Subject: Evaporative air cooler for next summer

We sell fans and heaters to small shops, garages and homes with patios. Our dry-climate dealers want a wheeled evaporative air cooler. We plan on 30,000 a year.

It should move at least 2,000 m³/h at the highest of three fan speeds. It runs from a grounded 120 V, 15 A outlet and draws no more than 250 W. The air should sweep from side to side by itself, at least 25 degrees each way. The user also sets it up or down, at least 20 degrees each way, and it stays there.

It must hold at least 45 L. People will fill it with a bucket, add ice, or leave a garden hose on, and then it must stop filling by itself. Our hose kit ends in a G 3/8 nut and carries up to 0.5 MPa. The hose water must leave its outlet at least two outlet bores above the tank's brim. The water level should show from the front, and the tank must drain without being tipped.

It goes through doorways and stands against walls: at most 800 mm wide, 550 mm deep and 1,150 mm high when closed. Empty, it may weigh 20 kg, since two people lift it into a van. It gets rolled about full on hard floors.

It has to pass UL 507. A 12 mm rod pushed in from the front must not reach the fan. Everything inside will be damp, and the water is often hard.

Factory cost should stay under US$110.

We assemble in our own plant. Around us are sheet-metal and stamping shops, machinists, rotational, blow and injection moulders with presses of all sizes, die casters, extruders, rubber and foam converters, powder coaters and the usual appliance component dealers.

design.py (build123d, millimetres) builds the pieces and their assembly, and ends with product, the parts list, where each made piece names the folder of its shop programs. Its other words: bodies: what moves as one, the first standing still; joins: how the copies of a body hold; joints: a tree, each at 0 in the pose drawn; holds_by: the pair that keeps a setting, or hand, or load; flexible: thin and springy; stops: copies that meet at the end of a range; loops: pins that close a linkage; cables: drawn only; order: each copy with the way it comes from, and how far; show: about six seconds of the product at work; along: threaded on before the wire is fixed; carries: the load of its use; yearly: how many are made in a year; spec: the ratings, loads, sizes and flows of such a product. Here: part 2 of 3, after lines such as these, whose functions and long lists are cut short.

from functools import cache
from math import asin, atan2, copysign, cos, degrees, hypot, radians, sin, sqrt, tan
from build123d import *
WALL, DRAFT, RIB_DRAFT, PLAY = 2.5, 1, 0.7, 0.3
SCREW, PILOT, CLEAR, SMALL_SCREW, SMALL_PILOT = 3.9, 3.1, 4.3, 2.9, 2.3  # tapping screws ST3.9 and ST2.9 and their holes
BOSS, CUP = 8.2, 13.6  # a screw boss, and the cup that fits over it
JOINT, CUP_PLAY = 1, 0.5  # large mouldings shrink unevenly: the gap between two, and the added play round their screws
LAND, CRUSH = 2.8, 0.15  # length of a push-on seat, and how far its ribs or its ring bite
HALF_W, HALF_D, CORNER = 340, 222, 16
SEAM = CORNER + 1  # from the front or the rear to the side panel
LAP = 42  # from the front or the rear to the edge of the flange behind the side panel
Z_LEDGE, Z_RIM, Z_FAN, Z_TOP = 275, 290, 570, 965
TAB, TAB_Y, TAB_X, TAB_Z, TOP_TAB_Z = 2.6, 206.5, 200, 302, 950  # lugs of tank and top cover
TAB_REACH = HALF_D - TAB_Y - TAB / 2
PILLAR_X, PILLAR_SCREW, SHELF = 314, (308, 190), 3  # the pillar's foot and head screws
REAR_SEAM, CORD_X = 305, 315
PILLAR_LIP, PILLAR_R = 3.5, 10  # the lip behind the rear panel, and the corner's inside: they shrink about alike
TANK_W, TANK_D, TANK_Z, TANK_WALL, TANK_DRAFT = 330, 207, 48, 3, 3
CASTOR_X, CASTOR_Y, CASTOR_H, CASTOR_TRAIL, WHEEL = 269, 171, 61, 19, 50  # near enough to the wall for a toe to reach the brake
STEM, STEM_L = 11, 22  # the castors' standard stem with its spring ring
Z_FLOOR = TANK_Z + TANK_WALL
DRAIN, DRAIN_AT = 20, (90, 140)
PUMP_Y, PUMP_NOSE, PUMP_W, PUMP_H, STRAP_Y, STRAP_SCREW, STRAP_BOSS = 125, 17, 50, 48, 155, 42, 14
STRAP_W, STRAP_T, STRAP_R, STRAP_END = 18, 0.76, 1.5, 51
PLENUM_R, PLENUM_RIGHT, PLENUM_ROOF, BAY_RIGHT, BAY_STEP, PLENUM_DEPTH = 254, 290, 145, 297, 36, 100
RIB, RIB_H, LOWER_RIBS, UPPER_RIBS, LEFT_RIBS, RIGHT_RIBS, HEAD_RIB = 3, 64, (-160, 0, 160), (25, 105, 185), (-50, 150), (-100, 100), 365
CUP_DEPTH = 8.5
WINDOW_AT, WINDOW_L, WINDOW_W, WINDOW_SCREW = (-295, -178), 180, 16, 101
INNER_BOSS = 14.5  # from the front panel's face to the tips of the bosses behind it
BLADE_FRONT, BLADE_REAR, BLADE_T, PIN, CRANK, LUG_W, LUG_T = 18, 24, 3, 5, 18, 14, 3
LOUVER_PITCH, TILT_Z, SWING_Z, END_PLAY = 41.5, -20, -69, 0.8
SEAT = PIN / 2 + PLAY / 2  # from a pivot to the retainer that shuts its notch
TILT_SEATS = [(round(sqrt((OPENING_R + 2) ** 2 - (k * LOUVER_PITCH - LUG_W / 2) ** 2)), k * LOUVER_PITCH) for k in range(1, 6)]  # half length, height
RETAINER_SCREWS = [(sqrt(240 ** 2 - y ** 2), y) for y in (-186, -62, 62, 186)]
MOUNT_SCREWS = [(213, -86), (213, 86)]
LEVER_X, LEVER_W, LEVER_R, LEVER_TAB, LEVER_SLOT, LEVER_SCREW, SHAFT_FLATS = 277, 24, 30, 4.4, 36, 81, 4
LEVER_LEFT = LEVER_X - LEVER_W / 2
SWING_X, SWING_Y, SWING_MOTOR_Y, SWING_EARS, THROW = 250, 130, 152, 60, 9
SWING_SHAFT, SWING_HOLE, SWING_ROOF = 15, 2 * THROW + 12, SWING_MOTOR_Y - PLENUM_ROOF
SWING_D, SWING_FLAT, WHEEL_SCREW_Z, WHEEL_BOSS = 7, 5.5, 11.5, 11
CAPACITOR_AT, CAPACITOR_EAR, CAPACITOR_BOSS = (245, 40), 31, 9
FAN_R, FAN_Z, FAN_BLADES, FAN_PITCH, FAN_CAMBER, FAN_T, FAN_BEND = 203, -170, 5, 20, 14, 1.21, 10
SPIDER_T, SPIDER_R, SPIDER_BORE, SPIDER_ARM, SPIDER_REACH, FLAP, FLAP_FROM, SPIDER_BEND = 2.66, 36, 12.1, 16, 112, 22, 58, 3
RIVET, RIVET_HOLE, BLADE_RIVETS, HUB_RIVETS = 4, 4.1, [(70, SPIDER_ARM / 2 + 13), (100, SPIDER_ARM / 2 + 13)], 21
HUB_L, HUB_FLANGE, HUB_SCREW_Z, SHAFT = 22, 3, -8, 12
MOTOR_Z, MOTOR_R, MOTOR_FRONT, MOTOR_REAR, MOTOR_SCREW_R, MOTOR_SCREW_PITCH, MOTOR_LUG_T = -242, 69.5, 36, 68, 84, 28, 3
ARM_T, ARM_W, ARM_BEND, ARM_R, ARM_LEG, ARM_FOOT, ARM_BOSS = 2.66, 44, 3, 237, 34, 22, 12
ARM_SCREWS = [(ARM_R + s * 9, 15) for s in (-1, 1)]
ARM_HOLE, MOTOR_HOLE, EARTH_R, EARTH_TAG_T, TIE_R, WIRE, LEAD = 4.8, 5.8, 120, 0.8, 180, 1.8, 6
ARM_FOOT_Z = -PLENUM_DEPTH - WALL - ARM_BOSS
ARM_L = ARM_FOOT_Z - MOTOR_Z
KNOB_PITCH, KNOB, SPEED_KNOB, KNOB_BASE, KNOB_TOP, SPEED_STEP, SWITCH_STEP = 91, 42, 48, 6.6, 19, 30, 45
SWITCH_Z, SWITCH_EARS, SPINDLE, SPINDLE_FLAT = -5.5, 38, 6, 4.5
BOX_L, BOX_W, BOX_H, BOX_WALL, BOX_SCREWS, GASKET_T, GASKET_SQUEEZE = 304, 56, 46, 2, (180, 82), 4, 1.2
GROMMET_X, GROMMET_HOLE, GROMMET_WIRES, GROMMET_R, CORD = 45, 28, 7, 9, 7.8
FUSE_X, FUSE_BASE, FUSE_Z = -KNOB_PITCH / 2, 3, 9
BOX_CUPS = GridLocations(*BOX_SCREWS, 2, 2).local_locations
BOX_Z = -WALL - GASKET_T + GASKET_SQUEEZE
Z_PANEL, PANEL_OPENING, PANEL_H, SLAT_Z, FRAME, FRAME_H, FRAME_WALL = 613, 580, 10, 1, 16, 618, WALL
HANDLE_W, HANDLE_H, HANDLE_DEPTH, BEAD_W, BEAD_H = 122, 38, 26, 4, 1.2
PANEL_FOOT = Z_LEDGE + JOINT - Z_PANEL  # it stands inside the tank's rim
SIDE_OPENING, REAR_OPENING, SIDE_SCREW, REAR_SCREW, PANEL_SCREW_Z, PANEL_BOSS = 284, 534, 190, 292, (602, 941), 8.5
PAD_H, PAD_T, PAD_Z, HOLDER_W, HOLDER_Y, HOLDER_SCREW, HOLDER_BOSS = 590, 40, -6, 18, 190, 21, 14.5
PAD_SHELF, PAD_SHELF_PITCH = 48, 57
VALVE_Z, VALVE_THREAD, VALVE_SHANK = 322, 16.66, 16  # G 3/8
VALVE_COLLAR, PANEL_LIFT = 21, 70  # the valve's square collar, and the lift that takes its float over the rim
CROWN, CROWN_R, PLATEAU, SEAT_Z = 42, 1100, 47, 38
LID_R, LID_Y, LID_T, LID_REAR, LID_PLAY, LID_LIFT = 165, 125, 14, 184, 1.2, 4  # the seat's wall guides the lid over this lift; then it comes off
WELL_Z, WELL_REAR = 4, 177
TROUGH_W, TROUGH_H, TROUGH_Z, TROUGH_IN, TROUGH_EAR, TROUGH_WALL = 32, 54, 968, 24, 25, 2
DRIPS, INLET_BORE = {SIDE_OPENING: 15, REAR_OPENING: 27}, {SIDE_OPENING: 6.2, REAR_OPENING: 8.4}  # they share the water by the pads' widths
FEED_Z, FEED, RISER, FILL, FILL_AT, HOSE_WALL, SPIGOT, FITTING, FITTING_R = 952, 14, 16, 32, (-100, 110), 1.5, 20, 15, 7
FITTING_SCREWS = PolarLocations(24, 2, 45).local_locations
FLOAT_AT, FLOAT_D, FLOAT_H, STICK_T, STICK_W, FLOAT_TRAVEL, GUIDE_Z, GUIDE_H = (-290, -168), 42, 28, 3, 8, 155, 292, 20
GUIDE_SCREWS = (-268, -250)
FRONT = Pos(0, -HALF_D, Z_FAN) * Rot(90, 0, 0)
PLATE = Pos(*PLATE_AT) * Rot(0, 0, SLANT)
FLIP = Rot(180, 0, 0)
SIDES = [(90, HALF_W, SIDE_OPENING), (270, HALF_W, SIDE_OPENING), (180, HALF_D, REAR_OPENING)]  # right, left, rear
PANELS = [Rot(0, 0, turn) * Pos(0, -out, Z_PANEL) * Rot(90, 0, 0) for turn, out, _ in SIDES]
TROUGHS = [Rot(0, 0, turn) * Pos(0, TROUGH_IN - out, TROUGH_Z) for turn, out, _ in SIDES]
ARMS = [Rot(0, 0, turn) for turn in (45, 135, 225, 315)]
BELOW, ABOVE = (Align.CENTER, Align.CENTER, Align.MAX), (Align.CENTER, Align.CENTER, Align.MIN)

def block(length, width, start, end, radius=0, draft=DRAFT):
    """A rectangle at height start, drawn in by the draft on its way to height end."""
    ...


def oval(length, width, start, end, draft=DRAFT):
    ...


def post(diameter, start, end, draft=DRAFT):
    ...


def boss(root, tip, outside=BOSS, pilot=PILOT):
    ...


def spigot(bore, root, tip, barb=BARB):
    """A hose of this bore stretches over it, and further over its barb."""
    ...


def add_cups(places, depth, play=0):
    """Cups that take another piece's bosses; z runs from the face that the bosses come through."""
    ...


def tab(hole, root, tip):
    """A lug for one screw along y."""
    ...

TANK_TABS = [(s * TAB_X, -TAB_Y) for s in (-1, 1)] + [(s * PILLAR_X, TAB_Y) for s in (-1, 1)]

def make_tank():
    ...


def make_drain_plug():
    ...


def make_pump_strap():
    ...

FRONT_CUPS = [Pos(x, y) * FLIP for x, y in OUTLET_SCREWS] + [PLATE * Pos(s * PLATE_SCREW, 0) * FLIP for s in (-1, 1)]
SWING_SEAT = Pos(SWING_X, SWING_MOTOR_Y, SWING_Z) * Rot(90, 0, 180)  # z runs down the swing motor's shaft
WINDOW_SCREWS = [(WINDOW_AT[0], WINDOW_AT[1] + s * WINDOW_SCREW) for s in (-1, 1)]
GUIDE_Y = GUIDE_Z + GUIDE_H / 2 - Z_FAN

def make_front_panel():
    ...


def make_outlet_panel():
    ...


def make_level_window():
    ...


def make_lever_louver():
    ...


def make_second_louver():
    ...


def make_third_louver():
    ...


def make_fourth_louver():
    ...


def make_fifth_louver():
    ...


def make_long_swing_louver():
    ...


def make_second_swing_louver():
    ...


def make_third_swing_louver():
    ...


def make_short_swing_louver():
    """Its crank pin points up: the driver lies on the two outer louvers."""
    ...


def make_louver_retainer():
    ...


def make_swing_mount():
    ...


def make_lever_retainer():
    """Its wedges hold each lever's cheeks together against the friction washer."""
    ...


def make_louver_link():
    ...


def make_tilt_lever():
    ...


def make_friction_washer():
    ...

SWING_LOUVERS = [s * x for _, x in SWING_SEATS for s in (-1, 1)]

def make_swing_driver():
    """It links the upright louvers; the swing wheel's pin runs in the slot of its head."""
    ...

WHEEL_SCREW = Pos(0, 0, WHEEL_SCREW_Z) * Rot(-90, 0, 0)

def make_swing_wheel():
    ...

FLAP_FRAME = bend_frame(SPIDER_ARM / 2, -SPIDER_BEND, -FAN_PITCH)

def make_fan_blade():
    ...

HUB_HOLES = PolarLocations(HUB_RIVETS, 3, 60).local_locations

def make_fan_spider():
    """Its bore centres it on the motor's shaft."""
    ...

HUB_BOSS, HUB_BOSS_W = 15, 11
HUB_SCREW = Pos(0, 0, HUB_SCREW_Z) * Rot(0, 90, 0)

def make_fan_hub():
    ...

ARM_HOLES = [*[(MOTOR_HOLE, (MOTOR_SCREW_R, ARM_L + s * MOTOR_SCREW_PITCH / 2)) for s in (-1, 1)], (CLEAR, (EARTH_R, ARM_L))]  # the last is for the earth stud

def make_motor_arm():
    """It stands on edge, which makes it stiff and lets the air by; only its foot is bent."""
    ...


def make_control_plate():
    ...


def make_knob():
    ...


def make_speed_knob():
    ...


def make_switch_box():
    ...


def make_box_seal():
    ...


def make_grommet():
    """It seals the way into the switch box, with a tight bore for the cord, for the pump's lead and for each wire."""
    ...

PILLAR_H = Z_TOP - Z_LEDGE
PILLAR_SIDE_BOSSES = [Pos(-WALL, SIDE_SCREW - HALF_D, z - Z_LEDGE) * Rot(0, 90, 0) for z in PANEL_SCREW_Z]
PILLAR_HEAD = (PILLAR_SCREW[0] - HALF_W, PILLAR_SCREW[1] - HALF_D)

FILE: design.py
@cache
def pillar():
    """Origin: the cabinet's rear right corner, on the tank's ledge."""
    seam = REAR_SEAM - HALF_W
    with BuildPart() as part:
        with BuildSketch() as section:
            Polygon((seam - 8, -WALL), (seam - 8, -WALL - PILLAR_LIP), (seam + WALL, -WALL - PILLAR_LIP), (seam + WALL, -WALL), (-2 * WALL, -WALL), (0.3 - 2 * WALL, -LAP), (-WALL, -LAP),
                    (-WALL, -SEAM), (0, -SEAM), (0, 0), (seam, 0), (seam, -WALL), align=None)
            fillet(section.vertices().sort_by_distance((0, 0))[0], CORNER)
            fillet(section.vertices().sort_by_distance((-2 * WALL, -WALL))[0], PILLAR_R)
        extrude(amount=PILLAR_H)
        with Locations(*[Pos(REAR_SCREW - HALF_W, -WALL, z - Z_LEDGE) * Rot(-90, 0, 0) for z in PANEL_SCREW_Z]):
            add(block(18, 24, 0, -PILLAR_LIP, 4, 0))
            add(boss(0, PANEL_BOSS))
            add(post(PILOT, PANEL_BOSS, -PILLAR_LIP, 0), mode=Mode.SUBTRACT)
        with Locations(*PILLAR_SIDE_BOSSES):
            add(boss(0, PANEL_BOSS))
            add(post(PILOT, PANEL_BOSS, -WALL, 0), mode=Mode.SUBTRACT)
        with Locations(Pos(PILLAR_X - HALF_W, 0, TAB_Z - Z_LEDGE) * Rot(-90, 0, 0)):
            add(boss(-WALL, -TAB_REACH))
        with BuildPart(mode=Mode.PRIVATE) as shelf:
            with BuildSketch(Plane.XY.offset(PILLAR_H)) as outline:
                Polygon((seam - 7, -WALL - 1), (seam - 6, -LAP), (-WALL - 1, -LAP), (-WALL - 1, -WALL / 2), (seam + 1, -WALL / 2), (seam + 1, -WALL - 1), align=None)
                fillet(outline.vertices().sort_by_distance((0, 0))[0], CORNER - WALL)
                with Locations(PILLAR_HEAD):
                    Circle(CLEAR / 2, mode=Mode.SUBTRACT)
            extrude(amount=-2 * SHELF)
            split(bisect_by=Plane(Pos(*PILLAR_HEAD, PILLAR_H - SHELF) * Rot(-RIB_DRAFT, 0, 0)))
        add(shelf.part)
    return part.part

def make_right_pillar():
    with BuildPart() as part:
        add(pillar())
        with BuildSketch(Plane.XZ):  # hole of a strain relief bushing, 14 x 12.6
            with Locations((CORD_X - HALF_W, PANEL_SCREW_Z[1] - Z_LEDGE)):
                Circle(7)
                Rectangle(12.6, 14, mode=Mode.INTERSECT)
        extrude(amount=WALL, mode=Mode.SUBTRACT)
    return part.part


def make_left_pillar():
    with BuildPart() as part:
        add(pillar().mirror(Plane.YZ))
        with Locations(Pos(WALL, -LAP, VALVE_Z + PANEL_LIFT / 2 - Z_LEDGE) * Rot(-90, 0, 0)):
            add(block(12, PANEL_LIFT + 34, 0, LAP - SEAM - 2), mode=Mode.SUBTRACT)  # the float valve rises here when its panel is lifted off
    return part.part


def panel_window(opening, grow, end=PANEL_H + 1, draft=-3):
    return block(opening + 2 * grow, PANEL_OPENING + 2 * grow, SLAT_Z, end, 2 + grow, draft)


def panel_frame(opening, inset):
    """The raised frame round the opening."""
    return block(opening + 2 * FRAME - 2.4 * inset, FRAME_H - 2.4 * inset, -inset, PANEL_H - inset, 12 - inset, 30)


def handle(inset, start, end, draft=DRAFT):
    """The finger pocket that hangs into the top of the opening."""
    with BuildPart() as pocket:
        with BuildSketch(Plane.XY.offset(start)) as shape:
            with Locations((0, PANEL_OPENING / 2 + FRAME_WALL - HANDLE_H / 2)):
                Trapezoid(HANDLE_W - 2.5 * inset, HANDLE_H - 2 * inset, 78, rotation=180)
            fillet(shape.vertices().group_by(Axis.Y)[-1], 4 - inset)
            fillet(shape.vertices().group_by(Axis.Y)[0], 12 - inset)
        extrude(amount=end - start, taper=draft)
    return pocket.part


def panel_screws(screw):
    return [Pos(s * screw, z - Z_PANEL, -WALL) for s in (-1, 1) for z in PANEL_SCREW_Z]


def holder_screws(opening):
    return GridLocations(opening + 2 * HOLDER_SCREW, 2 * HOLDER_Y, 2, 2).local_locations


def panel(half_width, opening, screw, slats, bars, bar_pitch, bar_width):
    with BuildPart() as lattice:
        with GridLocations(0, PANEL_OPENING / (slats + 1), 1, slats):
            add(block(opening + 10, 3.6, SLAT_Z, PANEL_H, draft=3))
        with GridLocations(bar_pitch, 0, bars, 1):
            add(block(bar_width, PANEL_OPENING + 10, SLAT_Z, SLAT_Z + WALL))
        add(panel_window(opening, 1), mode=Mode.INTERSECT)
    with BuildPart() as collar:  # it keeps the wet pad off the slats, and is open at the sill
        add(panel_window(opening, FRAME_WALL, PAD_Z, DRAFT))
        add(panel_window(opening, 0, PAD_Z, -DRAFT), mode=Mode.SUBTRACT)
        split(bisect_by=Plane(Pos(0, 4 - PANEL_OPENING / 2) * Rot(-90 - DRAFT, 0, 0)))
    with BuildPart() as part:
        with Locations((0, PANEL_FOOT)):
            Box(2 * (half_width - JOINT), Z_TOP - Z_LEDGE - 2 * JOINT, WALL, align=(Align.CENTER, Align.MIN, Align.MAX))
        add(panel_frame(opening, 0))
        add([panel_frame(opening, WALL) - panel_window(opening, FRAME_WALL), panel_window(opening, 0)], mode=Mode.SUBTRACT)
        add([lattice.part, collar.part, handle(0, SLAT_Z, PANEL_H, 3), handle(0, SLAT_Z, PANEL_H - HANDLE_DEPTH - WALL)])
        add(handle(WALL, PANEL_H, PANEL_H - HANDLE_DEPTH), mode=Mode.SUBTRACT)
        add_cups(panel_screws(screw), PANEL_BOSS, CUP_PLAY)
        with Locations(*holder_screws(opening)):
            add(boss(-WALL, -HOLDER_BOSS))
        with Locations((0, 0.15 - (PAD_H + RIB) / 2)), GridLocations(PAD_SHELF_PITCH, 0, round(opening / PAD_SHELF_PITCH), 1):
            add(block(PAD_SHELF, RIB, PANEL_H - WALL, PAD_Z - PAD_T + 4, draft=RIB_DRAFT))  # the pad's shelf lies below the sill and drains into the tank
    return part.part


def make_right_panel():
    low, high = Z_RIM + JOINT - Z_PANEL, PANEL_SCREW_Z[1] - Z_PANEL
    with BuildPart() as bead:  # it runs round the frame from screw to screw
        with Locations((0, (low + high) / 2)), GridLocations(2 * SIDE_SCREW, 0, 2, 1):
            add(block(BEAD_W, high - low, 0, BEAD_H, draft=5))
        with Locations((0, high)):
            add(block(2 * SIDE_SCREW, BEAD_W, 0, BEAD_H, draft=5))
        with Locations(*panel_screws(SIDE_SCREW)):
            add(post(CUP - 1, 0, 2 * WALL, 0), mode=Mode.SUBTRACT)
    with BuildPart() as part:
        add([panel(HALF_D - SEAM, SIDE_OPENING, SIDE_SCREW, 18, 2, 122, 24), bead.part])
    return part.part


def make_left_panel():
    with BuildPart() as part:
        add(panel(HALF_D - SEAM, SIDE_OPENING, SIDE_SCREW, 21, 5, SIDE_OPENING / 6, 4))
        with Locations((-SIDE_SCREW, VALVE_Z - Z_PANEL)):
            add(post(VALVE_THREAD + PLAY, 0, -WALL, 0), mode=Mode.SUBTRACT)
            with GridLocations(0, VALVE_COLLAR + PLAY + WALL, 1, 2):
                add(block(VALVE_COLLAR, WALL, -WALL, -7))  # two ribs keep the valve's collar from turning
    return part.part


def make_rear_panel():
    return panel(REAR_SEAM, REAR_OPENING, REAR_SCREW, 22, 3, 144, 18)


def pad_room(opening, width, grow=0):
    return block(opening + 5.4 + 2 * grow, width, 0, PAD_T - PAD_Z - HOLDER_BOSS + grow)


def pad_holder(opening):
    """A hat-shaped strap across the back of a pad; z runs inward from the panel's bosses."""
    with BuildPart() as holder:
        add([block(opening + 2 * HOLDER_SCREW + 12, HOLDER_W, 0, WALL), pad_room(opening, HOLDER_W, WALL)])
        add(pad_room(opening, 2 * HOLDER_W), mode=Mode.SUBTRACT)
        with GridLocations(opening + 2 * HOLDER_SCREW, 0, 2, 1):
            add(post(CLEAR, 0, WALL, 0), mode=Mode.SUBTRACT)
    return holder.part


def make_side_pad_holder():
    return pad_holder(SIDE_OPENING)


def make_rear_pad_holder():
    return pad_holder(REAR_OPENING)


# Top cover and lid

def arch_outline(radius, rear):
    """Round in front and straight at the rear, like the lid."""
    with BuildSketch() as shape:
        with Locations((0, LID_Y + HALF_D / 2)):
            SlotCenterToCenter(HALF_D, 2 * radius, rotation=90)
        split(bisect_by=Plane.XZ.offset(-rear))
        fillet(shape.vertices().group_by(Axis.Y)[-1], 6)
    return shape.sketch


def shoulder(inset):
    with BuildPart() as part:
        for z, step, radius in ((0, 0, CORNER), (12 - inset / 3, 0.3, CORNER), (PLATEAU + 1, 28 + inset / 4, 2 * CORNER)):
            with BuildSketch(Plane.XY.offset(z)):
                RectangleRounded(2 * (HALF_W - step - inset), 2 * (HALF_D - step - inset), radius - inset)
        loft(ruled=True)
    return part.part


def top_body(inset):
    with BuildPart() as plateau:
        with BuildSketch(Plane.XY.offset(15)):
            add(arch_outline(LID_R + 85 - 1.75 * inset, 2 * HALF_D - 100))
        with BuildSketch(Plane.XY.offset(PLATEAU - inset)):
            add(arch_outline(LID_R + 40 - 0.3 * inset, 2 * HALF_D - 100))
        loft()
        add(shoulder(inset + 0.8), mode=Mode.INTERSECT)
    with BuildPart() as body:
        add(shoulder(inset))
        with Locations((0, 0, CROWN - CROWN_R)):
            Cylinder(CROWN_R - inset, 3 * HALF_W, rotation=(0, 90, 0), mode=Mode.INTERSECT)
        fillet(body.faces().sort_by(Axis.Z)[-1].edges(), 12 - inset)
        add(plateau.part)
        for radius, rear, floor in ((LID_R + LID_PLAY, LID_REAR + LID_PLAY, SEAT_Z), (LID_R - 13, WELL_REAR, WELL_Z)):  # lid seat and ice well
            with BuildSketch(Plane.XY.offset(PLATEAU + 1)):
                add(arch_outline(radius + inset, rear + inset))
            extrude(amount=floor - inset - PLATEAU - 1, taper=3, mode=Mode.SUBTRACT)
        with Locations((0, LID_Y - LID_R + 10)):
            add(block(110 + 2 * inset, 48 + 2 * inset, PLATEAU + 1, SEAT_Z - 12 - inset, 8 + inset, 3), mode=Mode.SUBTRACT)  # finger bay
    return body.part


def trough_screws(opening):
    return [Pos(s * (opening / 2 - 32), TROUGH_EAR) for s in (-1, 1)]


TROUGH_SCREWS = [place * screw for place, (_, _, opening) in zip(TROUGHS, SIDES) for screw in trough_screws(opening)]
FILL_BORE = FILL - 2 * HOSE_WALL


def make_top_cover():
    with BuildPart() as posts:
        with Locations(*[(p.position.X, p.position.Y) for p in TROUGH_SCREWS]):
            add(boss(PLATEAU, TROUGH_Z + TROUGH_WALL - Z_TOP))
        with Locations((-PILLAR_SCREW[0], PILLAR_SCREW[1]), PILLAR_SCREW):
            add(boss(PLATEAU, 0))
        add(top_body(WALL / 2), mode=Mode.INTERSECT)
    with BuildPart() as cover:
        add(top_body(0))
        add(top_body(WALL), mode=Mode.SUBTRACT)
        add(posts.part)
        with Locations((-TAB_X, -TAB_Y), (TAB_X, -TAB_Y)):
            add(tab(TOP_TAB_Z - Z_TOP, 20.5, TOP_TAB_Z - Z_TOP - 9))
        with Locations(*FITTING_SCREWS):
            add(boss(WELL_Z - WALL, FEED_Z + WALL / 2 - Z_TOP))
        with Locations(FILL_AT):  # spigot of the fill pipe
            add(spigot(FILL_BORE, WELL_Z - WALL, -SPIGOT, 0.2))
            add(post(FILL_BORE - 3, WELL_Z, -SPIGOT, RIB_DRAFT), mode=Mode.SUBTRACT)
    return cover.part


LID_TIP = LID_Y - LID_R


def lid_body(inset):
    """Origin: on the cabinet's axis, at half the lid's thickness."""
    with BuildPart() as body:
        with BuildSketch(Plane.XY.offset(-LID_T / 2)):
            add(arch_outline(LID_R - inset, LID_REAR - inset))
        extrude(amount=LID_T - inset, taper=2 * DRAFT)
        fillet(body.faces().sort_by(Axis.Z)[-1].edges(), 4 - inset)
    return body.part


def finger_hollow(grow):
    with BuildPart() as hollow, Locations((0, LID_TIP + 64)):
        add(oval(150 + 2.5 * grow, 66 + 2.5 * grow, LID_T / 2, -13 - grow, 36))
        add(block(84 - 2 * grow, 18 - 2 * grow, -13 - grow, 4 - grow, 8 - grow, 12), mode=Mode.SUBTRACT)  # grip
    return hollow.part

def make_fill_lid():
    """It lies loose in its seat: an open door would be a lever that tips the empty cooler."""
    with BuildPart() as lid:
        add(lid_body(0))
        add(lid_body(WALL), mode=Mode.SUBTRACT)
        add(finger_hollow(WALL))
        add(finger_hollow(0), mode=Mode.SUBTRACT)
        with Locations((0, LID_TIP)):  # finger tab
            add([block(18, 4, -LID_T / 2, 2, draft=2), block(18, 4, -LID_T / 2, -14, draft=4)])
    return lid.part


# Water

TROUGH_INLET = Pos(0, TROUGH_W / 2, FEED_Z - TROUGH_Z) * Rot(-90, 0, 0)  # it lies above the water in the trough


def trough_rim(opening):
    with BuildSketch() as shape:
        RectangleRounded(opening, TROUGH_W, 5)
        with Locations(*[Pos(0, -6) * p for p in trough_screws(opening)]):
            RectangleRounded(16, 26, 6)
        with Locations(*trough_screws(opening)):
            Circle(CLEAR / 2, mode=Mode.SUBTRACT)
    return shape.sketch


def trough_body(opening, inset):
    return block(opening - 2 * inset, TROUGH_W - 2 * inset, 0, inset - TROUGH_H, 5 - inset)


def trough(opening):
    """Origin: the middle of its rim; y points into the cabinet."""
    with BuildPart() as part:
        with BuildSketch():
            add(trough_rim(opening))
        extrude(amount=-WALL)
        add(trough_body(opening, 0))
        add(trough_body(opening, TROUGH_WALL), mode=Mode.SUBTRACT)
        with GridLocations(opening / DRIPS[opening], 0, DRIPS[opening], 1):
            add(post(3, -TROUGH_H, TROUGH_WALL - TROUGH_H, 0), mode=Mode.SUBTRACT)  # drip holes
        with Locations(TROUGH_INLET):
            add(spigot(FEED - 2 * HOSE_WALL, -1, SPIGOT, 0))  # it needs no barb: the tube is shut in between trough and fitting
            add(post(INLET_BORE[opening], SPIGOT, -2 * TROUGH_WALL, RIB_DRAFT), mode=Mode.SUBTRACT)
    return part.part


def trough_lid(opening):
    with BuildPart() as lid:
        with BuildSketch():
            add(trough_rim(opening))
        extrude(amount=TROUGH_WALL)
        add(block(opening - 2 * TROUGH_WALL - PLAY, TROUGH_W - 2 * TROUGH_WALL - PLAY, 0, -3, 3))
        add(block(opening - 4 * TROUGH_WALL, TROUGH_W - 4 * TROUGH_WALL, -3, 0, 1), mode=Mode.SUBTRACT)
    return lid.part


def make_side_trough():
    return trough(SIDE_OPENING)


def make_rear_trough():
    return trough(REAR_OPENING)


def make_side_trough_lid():
    return trough_lid(SIDE_OPENING)


def make_rear_trough_lid():
    return trough_lid(REAR_OPENING)


BRANCHES = [Rot(0, 90, 0), Rot(0, -90, 0), Rot(-90, 0, 0)]  # right, left, rear


def fitting_bore(hose_bore):
    return post(hose_bore - 2.6, FITTING + SPIGOT, 0, RIB_DRAFT)


def make_four_way_fitting():
    ends = [(place, FEED - 2 * HOSE_WALL) for place in BRANCHES] + [(FLIP, RISER - 2 * HOSE_WALL)]
    with BuildPart() as fitting:
        Sphere(FITTING_R + 1, rotation=(20, 30, 40))
        split(bisect_by=Plane.XY.offset(FITTING_R), keep=Keep.BOTTOM)
        with BuildSketch():  # two ears, screwed under the ice well
            SlotCenterPoint((0, 0), FITTING_SCREWS[0].position, 10)
            with Locations(*FITTING_SCREWS):
                Circle(CLEAR / 2, mode=Mode.SUBTRACT)
        extrude(amount=WALL / 2, both=True)
        for place, bore in ends:
            with Locations(place):
                add([post(bore + 2, FITTING, 0, -DRAFT), spigot(bore, FITTING, FITTING + SPIGOT)])
        for place, bore in ends:
            with Locations(place):
                add(fitting_bore(bore), mode=Mode.SUBTRACT)
    return fitting.part


def tube(diameter, length):
    with BuildPart() as part:
        Cylinder(diameter / 2, length, align=ABOVE)
        Cylinder(diameter / 2 - HOSE_WALL, length, align=ABOVE, mode=Mode.SUBTRACT)
    return part.part


SIDE_FEED_L, REAR_FEED_L = (out - TROUGH_IN - TROUGH_W / 2 - FITTING for out in (HALF_W, HALF_D))
FILL_Z, FILL_MITRE = Z_FLOOR + FILL / 2 + 1, 45  # the pipe's slanted end stands just over the tank's floor
FILL_L = Z_TOP + WELL_Z - WALL - FILL_Z


def make_side_feed_tube():
    return tube(FEED, SIDE_FEED_L)


def make_rear_feed_tube():
    return tube(FEED, REAR_FEED_L)


def make_fill_pipe():
    with BuildPart() as pipe:
        with Locations((0, 0, -FILL)):
            add(tube(FILL, FILL_L + FILL))
        split(bisect_by=Plane(Rot(0, -FILL_MITRE, 0)))
    return pipe.part


FLOAT_TOP, FLOAT_SOCKET, STICK_NECK = GUIDE_Z - FLOAT_TRAVEL, 14, 5
GUIDE_BACK = INNER_BOSS - HALF_D - FLOAT_AT[1]  # the holder's back, seen from the stick


def make_float():
    with BuildPart() as part:
        add(post(FLOAT_D, 0, -FLOAT_H, 2))
        fillet(part.edges().group_by(Axis.Z)[0], 6)
        add(block(STICK_T, STICK_NECK + 1, 0, -FLOAT_SOCKET, draft=DRAFT), mode=Mode.SUBTRACT)
    return part.part


def make_float_stick():
    """Its barbs bite into the float; its arm rests on the holder and carries the flag behind the level window."""
    reach, foot, aside = GUIDE_BACK - 5, -FLOAT_TRAVEL - GUIDE_H, WINDOW_AT[0] - FLOAT_AT[0]
    with BuildPart() as stick:
        with BuildSketch(Plane.YZ):
            Polygon((STICK_W / 2, foot), (STICK_W / 2, 8), (reach, 8), (reach, 0), (-STICK_W / 2, 0), (-STICK_W / 2, foot), align=None)
            with Locations((0, foot - FLOAT_SOCKET / 2)):
                Rectangle(STICK_NECK, FLOAT_SOCKET)
                with Locations((0, 1.5), (0, -4.5)):
                    Polygon((-STICK_W / 2, 2.5), (-STICK_NECK / 2, -2.5), (STICK_NECK / 2, -2.5), (STICK_W / 2, 2.5), align=None)
        extrude(amount=STICK_T / 2, both=True)
        with Locations(Pos(0, reach, 4) * Rot(0, 90, 0)):
            add([block(10, 2.2, 0, aside + s * (WINDOW_W / 2 + 1), draft=RIB_DRAFT) for s in (-1, 1)])
    return stick.part


GUIDE_HOLES = [Pos(x - FLOAT_AT[0], GUIDE_BACK, GUIDE_H / 2) * Rot(90, 0, 0) for x in GUIDE_SCREWS]


def make_float_holder():
    middle = sum(GUIDE_SCREWS) / 2 - FLOAT_AT[0]
    with BuildPart() as holder:
        with BuildSketch():
            Polygon((-3, 6), (-3, -6), (8, GUIDE_BACK + 1), (middle + 16, GUIDE_BACK + 1), (middle + 16, GUIDE_BACK + 8), (3, 6), align=None)
        extrude(amount=WALL)
        with Locations((middle - 3, GUIDE_BACK + WALL / 2)):
            add(block(42, WALL + GUIDE_H * tan(radians(RIB_DRAFT)), 0, GUIDE_H, draft=RIB_DRAFT))
        add(block(STICK_T + 5, STICK_W + 5, 0, GUIDE_H, 1))
        add(block(STICK_T + 1.2, STICK_W + 1.2, 0, GUIDE_H, draft=RIB_DRAFT), mode=Mode.SUBTRACT)
        with Locations(*GUIDE_HOLES):
            Cylinder(CLEAR / 2, 4 * WALL, mode=Mode.SUBTRACT)
    return holder.part



def make_screw(diameter, length, head, height, point=0.8):
    with BuildPart() as screw:
        with BuildSketch(Plane.XZ):
            Polygon((0, -length), (diameter * (0.5 - point / 2), -length), (diameter / 2, point * diameter - length), (diameter / 2, 0), (head / 2, 0),
                    (head / 2, 0.58 * height), (head / 3, height), (0, height), align=None)
        revolve(axis=Axis.Z)
        with Locations((0, 0, height)), PolarLocations(0, 2, angular_range=180):
            Box(head / 2, diameter / 5, height, mode=Mode.SUBTRACT)  # cross recess
    return screw.part


def make_set_screw():
    with BuildPart() as screw:
        Cylinder(3, 10, align=BELOW)
        chamfer(screw.edges().sort_by(Axis.Z)[0], 0.9)
        with BuildSketch():
            RegularPolygon(1.5, 6, major_radius=False)
        extrude(amount=-3.5, mode=Mode.SUBTRACT)
    return screw.part


def make_nut(bore, flats, height, collar=0):
    with BuildPart() as nut:
        with BuildSketch():
            RegularPolygon(flats / 2, 6, major_radius=False)
        extrude(amount=height)
        if collar:
            add(post(flats - 0.5, height, height + collar, 18))  # round the nylon insert
        add(post(bore, 0, height + collar, 0), mode=Mode.SUBTRACT)
    return nut.part


def make_rivet(grip):
    with BuildPart() as rivet:
        add([post(RIVET, 0, -grip, 0), post(7, 0, 2.4, 40), post(7, -grip, -grip - 2.4, 40)])
    return rivet.part


def make_castor_stem():
    with BuildPart() as stem:
        add([post(STEM, 0, STEM_L, 0), post(16.5, 0, -2, 0), post(8, 0, -22, 0)])
        chamfer(stem.edges().sort_by(Axis.Z)[-1], 1)
        add(post(STEM + 2 * CRUSH, 0.7 * STEM_L - 1, 0.7 * STEM_L + 1, 0))  # spring ring
    return stem.part


AXLE = Pos(CASTOR_TRAIL, 0, WHEEL / 2 - CASTOR_H) * Rot(90, 0, 0)


def make_castor_hood(brake):
    with BuildPart() as hood:
        with Locations(AXLE):
            Cylinder(WHEEL / 2 + 0.5, 14)
            if brake:
                with Locations((20, 17)):
                    Box(13, 3.5, 14)  # pedal
        add(post(13, -2.2, -27, 0))
        with Locations(AXLE):
            Cylinder(3.1, 14, mode=Mode.SUBTRACT)
        add(post(8.2, 0, -22.2, 0), mode=Mode.SUBTRACT)
        with Locations((0, 0, 2 - CASTOR_H)):
            Box(200, 20, 10, align=BELOW, mode=Mode.SUBTRACT)
    return hood.part


def make_castor_wheels():
    with BuildPart() as wheels, Locations(AXLE):
        with Locations((0, 0, -15.6), (0, 0, 15.6)):
            Cylinder(WHEEL / 2, 16.8)
        fillet([e for e in wheels.edges().filter_by(GeomType.CIRCLE) if abs(e.center().Y) > 20], 9)
        Cylinder(3, 20)
    return wheels.part


def make_pad(opening):
    cell = Wire.make_polygon([p.position for p in PolarLocations(11, 6).local_locations])
    notch_x, notch_y = HANDLE_W / 2 + 2, PANEL_OPENING / 2 + FRAME_WALL - HANDLE_H - PLAY
    cells = [p for p in HexLocations(12, int(opening / 21.4), int(PAD_H / 24) - 1).local_locations if abs(p.position.X) > notch_x + 12 or p.position.Y < notch_y - 12]
    with BuildSketch() as outline:
        Rectangle(opening + 4, PAD_H)
        with Locations((0, notch_y)):
            Rectangle(2 * notch_x, PAD_H, align=(Align.CENTER, Align.MIN), mode=Mode.SUBTRACT)  # notch for the handle's pocket, which keeps the pad down
    return Solid.extrude(Face(outline.wire(), [cell.moved(p) for p in cells]), (0, 0, -PAD_T))


def make_pump():
    with BuildPart() as pump:
        with Locations((0, 33 - PUMP_NOSE)):
            add(block(PUMP_W, 66, 0, PUMP_H, 6, 0))
        fillet(pump.edges().group_by(Axis.Z)[-1], 3)
        add(spigot(RISER - 2 * HOSE_WALL, PUMP_H, PUMP_H + SPIGOT))
        add(post(10, 6, PUMP_H + SPIGOT, 0), mode=Mode.SUBTRACT)
        with Locations((0, -8, 11)), GridLocations(6, 0, 5, 1):
            Box(3, 20, 14, mode=Mode.SUBTRACT)  # inlet screen
    return pump.part


def make_riser_hose():
    top = FEED_Z - FITTING - Z_FLOOR - PUMP_H
    with BuildPart() as hose:
        with BuildLine(Plane.YZ):
            FilletPolyline((0, 0), (0, top - 250), (-PUMP_Y, top - 70), (-PUMP_Y, top), radius=100)
        with BuildSketch():
            Circle(RISER / 2)
            Circle(RISER / 2 - HOSE_WALL, mode=Mode.SUBTRACT)
        sweep()
    return hose.part


VALVE_PIVOT, VALVE_STOP = (0, -12, -44), 20


def make_valve_body():
    """z runs out of the panel, y up."""
    with BuildPart() as body:
        add([post(VALVE_THREAD, -WALL, VALVE_SHANK, 0), block(VALVE_COLLAR, VALVE_COLLAR, -WALL, -7, 1, 0), post(18, -7, -36, 0)])
        with Locations(Pos(0, 0, -28) * Rot(90, 0, 0)):
            add(post(12, 0, 11, 0))  # the spout leaves an air gap of 21 above the tank's rim
            add(post(7, 0, 11, 0), mode=Mode.SUBTRACT)
        add(post(9, VALVE_SHANK, -32, 0), mode=Mode.SUBTRACT)
        with Locations((0, -8, -42)), GridLocations(8.4, 0, 2, 1):
            Box(2, 16, 14)
        with Locations(Pos(VALVE_PIVOT) * Rot(0, 90, 0)):
            Cylinder(1.5, 10)
    return body.part


def make_valve_float():
    with BuildPart() as arm, Locations(VALVE_PIVOT):
        Cylinder(4, 6, rotation=(0, 90, 0))
        with Locations(Rot(128, 0, 0)):  # the arm is cranked forward, clear of the tank's wall and the rear pad
            add([post(5.6, 2, 14, 0), Pos(0, 0, 12) * Rot(0, 35, 0) * post(5, 0, 70, 0)])
            with Locations((46, 0, 78)):
                Cylinder(23, 56, rotation=(0, 90, 0))
        Cylinder(1.6, 6, rotation=(0, 90, 0), mode=Mode.SUBTRACT)
    return arm.part


MOTOR_LEADS = [(x, -MOTOR_R - 9, -30) for x in range(-18, 19, 6)]  # high, middle, low, neutral, two for the capacitor, earth


def make_motor_housing():
    with BuildPart() as housing:
        add(post(2 * MOTOR_R, MOTOR_FRONT, -MOTOR_REAR, 0))
        fillet(housing.edges().filter_by(GeomType.CIRCLE), 10)
        add([post(38, MOTOR_FRONT + 6, -MOTOR_REAR - 6, 0), post(2 * MOTOR_R + 4, 0, -MOTOR_LUG_T, 0)])
        with Locations(*[arm * Pos(MOTOR_SCREW_R, 0) * Rot(-90, 0, 0) for arm in ARMS]):  # a lug for each arm
            with Locations((-6, 0)):
                add(block(32, ARM_W, 0, -MOTOR_LUG_T, 5, 0))
            with GridLocations(0, MOTOR_SCREW_PITCH, 1, 2):
                add(post(5.5, 0, -MOTOR_LUG_T, 0), mode=Mode.SUBTRACT)
        with Locations((0, -MOTOR_R, -30)):
            Box(46, 18, 14)  # the leads leave below, away from drips
        add(post(SHAFT + 0.1, MOTOR_FRONT + 6, 6 - MOTOR_REAR, 0), mode=Mode.SUBTRACT)
    return housing.part


def make_motor_shaft():
    tip = FAN_Z - MOTOR_Z + 5
    with BuildPart() as shaft:
        add(post(SHAFT - 0.03, tip, 6.1 - MOTOR_REAR, 0))
        with Locations((SHAFT - 1, 0, tip)):
            Box(SHAFT, SHAFT, 32, align=BELOW, mode=Mode.SUBTRACT)
    return shaft.part


def make_swing_motor():
    with BuildPart() as motor:
        add([post(49, 0, -19, 0), oval(SWING_EARS + 9, 9, 0, -1, 0), post(12, 0, 1.5, 0)])
        with Locations((0, 24, -12)):
            Box(14, 10, 10)  # outlet of the leads
        with GridLocations(SWING_EARS, 0, 2, 1):
            add(post(4.2, 0, -1, 0), mode=Mode.SUBTRACT)
        add(post(SWING_D + 0.1, 1.5, -8, 0), mode=Mode.SUBTRACT)
    return motor.part


def make_flatted_shaft(diameter, across, start, flat_from, end):
    with BuildPart() as shaft:
        add(post(diameter, start, end, 0))
        with Locations((0, across, end)):
            Box(diameter, diameter, end - flat_from, align=BELOW, mode=Mode.SUBTRACT)
    return shaft.part


def make_capacitor():
    with BuildPart() as case:
        add(block(50, 37, 0, 25, 2, 0))
        with Locations((CAPACITOR_EAR - 2, 0)):
            add(block(16, 12, 0, WALL, 4, 0))
        with Locations((CAPACITOR_EAR, 0)):
            add(post(CLEAR, 0, WALL, 0), mode=Mode.SUBTRACT)
    return case.part


TERMINALS = {"L": (-8, 8), "1": (8, 8), "2": (8, 0), "3": (8, -8), "4": (-8, -8)}


def make_switch(terminals):
    with BuildPart() as body:
        add([block(28, 28, 0, -14, 2, 0), oval(SWITCH_EARS + 8, 8, 0, -2, 0), post(9, 0, 3, 0)])
        with Locations(*[TERMINALS[t] for t in terminals]):
            add(block(4.8, 0.8, -14, -20, draft=0))
        with GridLocations(SWITCH_EARS, 0, 2, 1):
            add(post(3.2, 0, -2, 0), mode=Mode.SUBTRACT)
        add(post(SPINDLE + 0.1, 3, -10, 0), mode=Mode.SUBTRACT)
    return body.part


def make_wire_connector():
    with BuildPart() as cap:
        add([post(9, 0, 9, 3), post(5.5, 9, 18, 3)])
        add(post(7, 0, 8, 3), mode=Mode.SUBTRACT)
    return cap.part


def make_earth_tag():
    with BuildPart() as tag:
        with BuildSketch():
            Circle(4)
            Rectangle(3.4, 14, align=(Align.CENTER, Align.MIN))
            Circle(CLEAR / 2, mode=Mode.SUBTRACT)
        extrude(amount=EARTH_TAG_T)
        with Locations((0, 11, 2.1)):
            Cylinder(2, 7, rotation=(90, 0, 0))  # crimped barrel
    return tag.part


def make_fuse_holder():
    with BuildPart() as holder:
        add(block(10, 28, 0, FUSE_BASE, 1, 0))
        with GridLocations(0, 15, 1, 2):
            add(block(6.2, 5, FUSE_BASE, FUSE_Z + 2, draft=0))  # clips
        with GridLocations(0, 25, 1, 2):
            add(block(4.8, 0.8, FUSE_BASE, FUSE_Z, draft=0))  # tabs
        with BuildSketch(Plane.XZ), Locations((0, FUSE_Z)):
            Circle(2.6)
            Rectangle(4.6, 9)
        extrude(amount=11, both=True, mode=Mode.SUBTRACT)
        add(post(3.2, 0, FUSE_BASE, 0), mode=Mode.SUBTRACT)
    return holder.part


def make_fuse():  # IEC 60127, 5 x 20
    with BuildPart() as fuse:
        add([post(5.2, -10, -5, 0), post(4.6, -5, 5, 0), post(5.2, 5, 10, 0)])
    return fuse.part


def make_cable_tie():
    """Drawn tight round a motor arm and the wires on its face."""
    with BuildPart() as tie:
        with BuildSketch(Plane.YZ), Locations((0, (ARM_T + LEAD) / 2)):
            RectangleRounded(ARM_W + 2.4, ARM_T + LEAD + 2.4, 1.5)
            Rectangle(ARM_W, ARM_T + LEAD, mode=Mode.SUBTRACT)
        extrude(amount=1.8, both=True)
        with Locations((0, ARM_W / 2 + 2.5, ARM_T / 2)):
            Box(6.2, 4.6, 6.4)
    return tie.part


def make_cord_bushing():
    with BuildPart() as bushing:
        add([post(13.8, 0, -WALL - 0.1, 0), post(15, -WALL - 0.1, -10.8, 10)])
        Box(12.4, 20, 30, mode=Mode.INTERSECT)
        add(oval(17, 15, 0, 7.2, 0).rotate(Axis.Z, 90))
        add(post(8, 7.2, -10.8, 0), mode=Mode.SUBTRACT)
    return bushing.part


PLUG_W, PLUG_T = 30, 18
PLUG_CORD = Pos(0, 0, PLUG_T / 2) * Rot(-90, 0, 0)


def make_plug_body():
    """An angled plug: the cord leaves square to the pins."""
    with BuildPart() as body:
        add(block(PLUG_W, 40, 0, PLUG_T, 8, 0))
        fillet(body.edges().group_by(Axis.Z)[-1], 4)
        add(PLUG_CORD * post(12, 0, 32, 2))
    return body.part


def make_plug_pins():  # NEMA 5-15P
    with BuildPart() as pins:
        with Locations((-6.35, 5.2), (6.35, 5.2)):
            add(block(1.5, 6.35, 0, -17.5, draft=0))
        with Locations((0, -6.7)):
            add(post(4.75, 0, -20.6, 0))
    return pins.part


# Places

CASTOR_TURNS = {(-1, -1): 0, (1, -1): 0, (1, 1): 330, (-1, 1): 110}
CASTORS = [Pos(i * CASTOR_X, j * CASTOR_Y, CASTOR_H) for i, j in CASTOR_TURNS]
HOODS = [place * Rot(0, 0, turn) for place, turn in zip(CASTORS, CASTOR_TURNS.values())]
BANKS = {"upper": 1, "lower": -1}
TILTS = [[FRONT * Pos(0, s * y, TILT_Z) * Rot(90, 0, 0) for s in BANKS.values()] for _, y in TILT_SEATS]

LEVERS = [FRONT * Pos(LEVER_LEFT, s * LOUVER_PITCH, TILT_Z) * Rot(0, 90, 0) * Rot(0, 0, 180) for s in BANKS.values()]
SWINGS = [FRONT * Pos(x, 0, SWING_Z) * Rot(0, 0, 90) * Rot(90, 0, 0) for x in SWING_LOUVERS]
RETAINERS = [FRONT * Rot(0, 0, turn) * Pos(0, 0, TILT_Z - SEAT) * FLIP for turn in (0, 180)]
LEVER_RETAINER = FRONT * Pos(LEVER_X, 0, TILT_Z - SEAT) * FLIP
MOUNTS = [FRONT * Rot(0, 0, turn) * Pos(0, 0, SWING_Z + SEAT) for turn in (90, 270)]
SWING_MOTOR = FRONT * SWING_SEAT
CAPACITOR = FRONT * Pos(*CAPACITOR_AT, -PLENUM_DEPTH - WALL) * FLIP
FAN, MOTOR = FRONT * Pos(0, 0, FAN_Z), FRONT * Pos(0, 0, MOTOR_Z)
BLADES = [FAN * turn * FLAP_FRAME * Pos(0, 0, SPIDER_T) for turn in PolarLocations(0, FAN_BLADES).local_locations]
ARM_SEATS = [FRONT * arm * Pos(0, 0, ARM_FOOT_Z) * Rot(-90, 0, 0) for arm in ARMS]
MOTOR_SCREWS = [seat * Pos(place) for seat in ARM_SEATS for _, place in ARM_HOLES[:2]]
EARTH = ARM_SEATS[1] * Pos(EARTH_R, ARM_L, ARM_T)
TIES = [seat * Pos(TIE_R, ARM_L) for seat in ARM_SEATS[:2]] + [ARM_SEATS[2] * Pos(TIE_R, ARM_L, ARM_T) * Rot(0, 180, 0)]  # the last two face each other

CONTROLS = FRONT * PLATE
KNOBS = [CONTROLS * Pos(k * KNOB_PITCH, 0) for k in (-1, 0, 1)]  # pump, speed, swing
SWITCHES = [place * Pos(0, 0, SWITCH_Z) for place in KNOBS]
FUSE = CONTROLS * Pos(FUSE_X, 0, SWITCH_Z) * FLIP
BOX = CONTROLS * Pos(0, 0, BOX_Z) * FLIP
GROMMET = BOX * Pos(GROMMET_X, 0, BOX_H)
CONNECTORS = [BOX * Pos(x, -14, 28) * Rot(0, -90, 0) for x in (-30, -62)]  # neutral, earth
LID = Pos(0, 0, Z_TOP + SEAT_Z + LID_T / 2)
PUMP = Pos(0, PUMP_Y, Z_FLOOR)
VALVE = PANELS[1] * Pos(-SIDE_SCREW, VALVE_Z - Z_PANEL)
BUSHING = Pos(CORD_X, HALF_D, PANEL_SCREW_Z[1]) * Rot(-90, 0, 0)
PLUG = Pos(470, 420, PLUG_W / 2) * Rot(0, 0, 140) * Rot(0, 90, 0)
HOLDERS = [[place * Pos(0, s * HOLDER_Y, -HOLDER_BOSS) * FLIP for s in (-1, 1)] for place in PANELS]
SCREWS = {  # ST3.9 x 13, by what they hold
    "Tank": [Pos(x, y, TAB_Z) * Rot(90 if y > 0 else -90, 0, 0) * Pos(0, 0, TAB / 2) for x, y in TANK_TABS],
    "Outlet": [FRONT * p * Pos(0, 0, CUP_DEPTH + WALL) for p in FRONT_CUPS[:-2]],
    "Plate": [FRONT * p * Pos(0, 0, CUP_DEPTH + WALL) for p in FRONT_CUPS[-2:]],
    "Retainer": [r * Pos(x, y, WALL) for r in RETAINERS for x, y in RETAINER_SCREWS] + [LEVER_RETAINER * Pos(0, s * LEVER_SCREW, WALL) for s in (-1, 1)],
    "Mount": [m * Pos(x, y, WALL) for m in MOUNTS for x, y in MOUNT_SCREWS],
    "Capacitor": [CAPACITOR * Pos(CAPACITOR_EAR, 0, WALL)],
    "Window": [FRONT * Pos(x, y, -INNER_BOSS - WALL) * FLIP for x, y in WINDOW_SCREWS],
    "Guide": [FRONT * Pos(x, GUIDE_Y, -INNER_BOSS - WALL) * FLIP for x in GUIDE_SCREWS],
    "Box": [BOX * p * Pos(0, 0, INNER_BOSS + BOX_Z + WALL) for p in BOX_CUPS],
    "Arm": [FRONT * a * Pos(x, y, ARM_FOOT_Z - ARM_T) * FLIP for a in ARMS for x, y in ARM_SCREWS],
    "Trough": [p * Pos(0, 0, -WALL) * FLIP for p in TROUGH_SCREWS] + [Pos(0, 0, FEED_Z - WALL / 2) * p * FLIP for p in FITTING_SCREWS],
    "Top": [Pos(s * TAB_X, TAB / 2 - TAB_Y, TOP_TAB_Z) * Rot(-90, 0, 0) for s in (-1, 1)] + [Pos(s * PILLAR_SCREW[0], PILLAR_SCREW[1], Z_TOP - SHELF) * FLIP for s in (-1, 1)],
    "Holder": [place * p * Pos(0, 0, -HOLDER_BOSS - WALL) * FLIP for place, (_, _, opening) in zip(PANELS, SIDES) for p in holder_screws(opening)],
    "Panel": [place * p * Pos(0, 0, PANEL_BOSS + WALL) for place, x in zip(PANELS, (SIDE_SCREW, SIDE_SCREW, REAR_SCREW)) for p in panel_screws(x)],
}


def copies(piece, places):
    return [place * piece for place in places]


if __name__ == "__main__":
    screw, small_screw = make_screw(SCREW, 13, 7.4, 3.24), make_screw(SMALL_SCREW, 9.5, 5.5, 2.41)
    spindle = make_flatted_shaft(SPINDLE, SPINDLE_FLAT, -9.9, 4 - SWITCH_Z, KNOB_TOP - 2 - SWITCH_Z)
    assembly = Compound(children=[
        Location() * make_tank(),  # Tank-1
        Pos(*DRAIN_AT, TANK_Z) * make_drain_plug(),  # Drain plug-1
        *copies(make_castor_stem(), CASTORS[:2]),  # Braked castor stem
        *copies(make_castor_hood(True), HOODS[:2]),  # Braked castor hood
        *copies(make_castor_wheels(), HOODS[:2]),  # Braked castor wheels
        *copies(make_castor_stem(), CASTORS[2:]),  # Castor stem
        *copies(make_castor_hood(False), HOODS[2:]),  # Castor hood
        *copies(make_castor_wheels(), HOODS[2:]),  # Castor wheels
        PUMP * make_pump(),  # Pump-1
        Pos(0, STRAP_Y, Z_FLOOR + PUMP_H) * Rot(0, 0, 90) * make_pump_strap(),  # Pump strap-1
        *copies(screw, [Pos(s * STRAP_SCREW, STRAP_Y, Z_FLOOR + STRAP_BOSS + STRAP_T) for s in (-1, 1)]),  # Strap screw
        PUMP * Pos(0, 0, PUMP_H) * make_riser_hose(),  # Riser hose-1
        FRONT * make_front_panel(),  # Front panel-1
        FRONT * make_outlet_panel(),  # Outlet panel-1
        *copies(make_lever_louver(), TILTS[0]),  # Lever louver
        *copies(make_second_louver(), TILTS[1]),  # Second louver
        *copies(make_third_louver(), TILTS[2]),  # Third louver
        *copies(make_fourth_louver(), TILTS[3]),  # Fourth louver
        *copies(make_fifth_louver(), TILTS[4]),  # Fifth louver
        *copies(make_louver_link(), [p * Pos(0, -CRANK) * Rot(0, 90, 0) for p in TILTS[2]]),  # Louver link
        *copies(make_tilt_lever(), LEVERS),  # Tilt lever
        *copies(make_friction_washer(), LEVERS),  # Friction washer
        *copies(make_louver_retainer(), RETAINERS),  # Louver retainer
        LEVER_RETAINER * make_lever_retainer(),  # Lever retainer-1
        *copies(make_long_swing_louver(), SWINGS[:2]),  # Long swing louver
        *copies(make_second_swing_louver(), SWINGS[2:4]),  # Second swing louver
        *copies(make_third_swing_louver(), SWINGS[4:6]),  # Third swing louver
        *copies(make_short_swing_louver(), SWINGS[6:]),  # Short swing louver
        *copies(make_swing_mount(), MOUNTS),  # Swing mount
        FRONT * Pos(0, SWING_Y, SWING_Z - CRANK) * Rot(90, 0, 0) * make_swing_driver(),  # Swing driver-1
        SWING_MOTOR * make_swing_motor(),  # Swing motor-1
        SWING_MOTOR * make_flatted_shaft(SWING_D, SWING_FLAT, -7.9, 5, SWING_SHAFT),  # Swing motor shaft-1
        SWING_MOTOR * make_swing_wheel(),  # Swing wheel-1
        SWING_MOTOR * WHEEL_SCREW * Pos(0, 0, SWING_FLAT - SWING_D / 2 + 9.5) * small_screw,  # Wheel screw-1
        *copies(make_motor_arm(), ARM_SEATS),  # Motor arm
        MOTOR * make_motor_housing(),  # Fan motor-1
        MOTOR * make_motor_shaft(),  # Fan motor shaft-1
        FAN * make_fan_hub(),  # Fan hub-1
        FAN * make_fan_spider(),  # Fan spider-1
        *copies(make_fan_blade(), BLADES),  # Fan blade
        *copies(make_rivet(SPIDER_T + FAN_T), [b * Pos(x, y, FAN_T) for b in BLADES for x, y in BLADE_RIVETS]),  # Blade rivet
        *copies(make_rivet(SPIDER_T + HUB_FLANGE), [FAN * p * Pos(0, 0, SPIDER_T) for p in HUB_HOLES]),  # Hub rivet
        FAN * HUB_SCREW * Pos(0, 0, HUB_BOSS) * make_set_screw(),  # Fan screw-1
        *copies(make_screw(5, 14, 9.5, 3.7, 0.12), [p * Pos(0, 0, -MOTOR_LUG_T) * FLIP for p in MOTOR_SCREWS]),  # Motor screw
        *copies(make_nut(5, 8, 4.7, 1.5), [p * Pos(0, 0, ARM_T) for p in MOTOR_SCREWS]),  # Motor nut
        EARTH * Pos(0, 0, -ARM_T) * FLIP * make_screw(4, 10, 8, 3.1, 0.12),  # Earth screw-1
        EARTH * make_earth_tag(),  # Earth tag-1
        EARTH * Pos(0, 0, EARTH_TAG_T) * make_nut(4, 7, 3.2, 1.8),  # Earth nut-1
        *copies(make_cable_tie(), TIES),  # Cable tie
        CAPACITOR * make_capacitor(),  # Capacitor-1
        CONTROLS * make_control_plate(),  # Control plate-1
        *copies(make_knob(), KNOBS[::2]),  # Knob
        KNOBS[1] * make_speed_knob(),  # Speed knob-1
        *copies(make_switch("L1"), SWITCHES[::2]),  # Switch
        *copies(spindle, SWITCHES[::2]),  # Switch spindle
        SWITCHES[1] * make_switch("L1234"),  # Speed switch-1
        SWITCHES[1] * spindle,  # Speed switch spindle-1
        FUSE * make_fuse_holder(),  # Fuse holder-1
        FUSE * Pos(0, 0, FUSE_Z) * Rot(90, 0, 0) * make_fuse(),  # Fuse-1
        *copies(make_wire_connector(), CONNECTORS),  # Wire connector
        CONTROLS * Pos(0, 0, -WALL) * FLIP * make_box_seal(),  # Box seal-1
        BOX * make_switch_box(),  # Switch box-1
        GROMMET * make_grommet(),  # Grommet-1
        FRONT * Pos(*WINDOW_AT, -WALL) * Rot(0, 0, 90) * make_level_window(),  # Level window-1
        Pos(*FLOAT_AT, GUIDE_Z) * make_float_holder(),  # Float holder-1
        Pos(*FLOAT_AT, FLOAT_TOP) * make_float(),  # Float-1
        Pos(*FLOAT_AT, GUIDE_Z + GUIDE_H) * make_float_stick(),  # Float stick-1
        Pos(HALF_W, HALF_D, Z_LEDGE) * make_right_pillar(),  # Right pillar-1
        Pos(-HALF_W, HALF_D, Z_LEDGE) * make_left_pillar(),  # Left pillar-1
        BUSHING * make_cord_bushing(),  # Cord bushing-1
        PLUG * make_plug_body(),  # Plug-1
        PLUG * make_plug_pins(),  # Plug pins-1
        Pos(0, 0, Z_TOP) * make_top_cover(),  # Top cover-1
        LID * make_fill_lid(),  # Fill lid-1
        *copies(make_side_trough(), TROUGHS[:2]),  # Side trough
        *copies(make_side_trough_lid(), TROUGHS[:2]),  # Side trough lid
        TROUGHS[2] * make_rear_trough(),  # Rear trough-1
        TROUGHS[2] * make_rear_trough_lid(),  # Rear trough lid-1
        Pos(0, 0, FEED_Z) * make_four_way_fitting(),  # Four-way fitting-1
        *copies(make_side_feed_tube(), [Pos(0, 0, FEED_Z) * b * Pos(0, 0, FITTING) for b in BRANCHES[:2]]),  # Side feed tube
        Pos(0, FITTING, FEED_Z) * BRANCHES[2] * make_rear_feed_tube(),  # Rear feed tube-1
        Pos(*FILL_AT, FILL_Z) * make_fill_pipe(),  # Fill pipe-1
        PANELS[0] * make_right_panel(),  # Right panel-1
        PANELS[1] * make_left_panel(),  # Left panel-1
        PANELS[2] * make_rear_panel(),  # Rear panel-1
        *copies(make_pad(SIDE_OPENING), [p * Pos(0, 0, PAD_Z) for p in PANELS[:2]]),  # Side pad
        PANELS[2] * Pos(0, 0, PAD_Z) * make_pad(REAR_OPENING),  # Rear pad-1
        *copies(make_side_pad_holder(), HOLDERS[0] + HOLDERS[1]),  # Side pad holder
        *copies(make_rear_pad_holder(), HOLDERS[2]),  # Rear pad holder
        VALVE * make_valve_body(),  # Float valve-1
        VALVE * make_valve_float(),  # Float valve arm-1
        VALVE * make_nut(VALVE_THREAD, 21, 5),  # Valve nut-1
        *copies(make_screw(SCREW, 9.5, 7.4, 3.24), [SWING_MOTOR * Pos(s * SWING_EARS / 2, 0, -1) * FLIP for s in (-1, 1)]),  # Short screw
        *copies(small_screw, [p * Pos(s * SWITCH_EARS / 2, 0, -2) * FLIP for p in SWITCHES for s in (-1, 1)] + [FUSE * Pos(0, 0, FUSE_BASE)]),  # Switch screw
        *copies(screw, [place for places in SCREWS.values() for place in places]),  # Screw
    ])


def at(place, x=0, y=0, z=0):
    return tuple((place * Pos(x, y, z)).position)


def way(place, x=0, y=0, z=1):
    return tuple(Vector(at(place, x, y, z)) - place.position)


def names(piece, count, first=1):
    return [f"{piece}-{k}" for k in range(first, first + count)]


def screws(held):
    before = list(SCREWS)[:list(SCREWS).index(held)]
    return names("Screw", len(SCREWS[held]), 1 + sum(len(SCREWS[h]) for h in before))


def made(material, finish, *pieces, **more):
    return {p: {"folder": p.lower().replace(" ", "_").replace("-", "_"), "material": material, "finish": finish, **more} for p in pieces}


def bought(name, material, finish, **grams):
    return {p.replace("_", " "): {"bought": name, "material": material, "finish": finish, "grams": g} for p, g in grams.items()}


def hinge(name, on, place, axis, **more):
    return {"name": name, "type": "hinge", "on": on, "moves": name, "at": at(place), "axis": axis, **more}


def put(pieces, origin=None, travel=30, **more):
    return {"put": [pieces] if isinstance(pieces, str) else pieces, **({"from": origin, "travel": travel} if origin else {}), **more}


def drive(copies_, places, travel=14):
    """One step for each direction in which these screws go in."""
    ways = [tuple(round(v, 3) for v in way(p)) for p in places]
    return [put([c for c, w in zip(copies_, ways) if w == origin], origin, travel) for origin in dict.fromkeys(ways)]
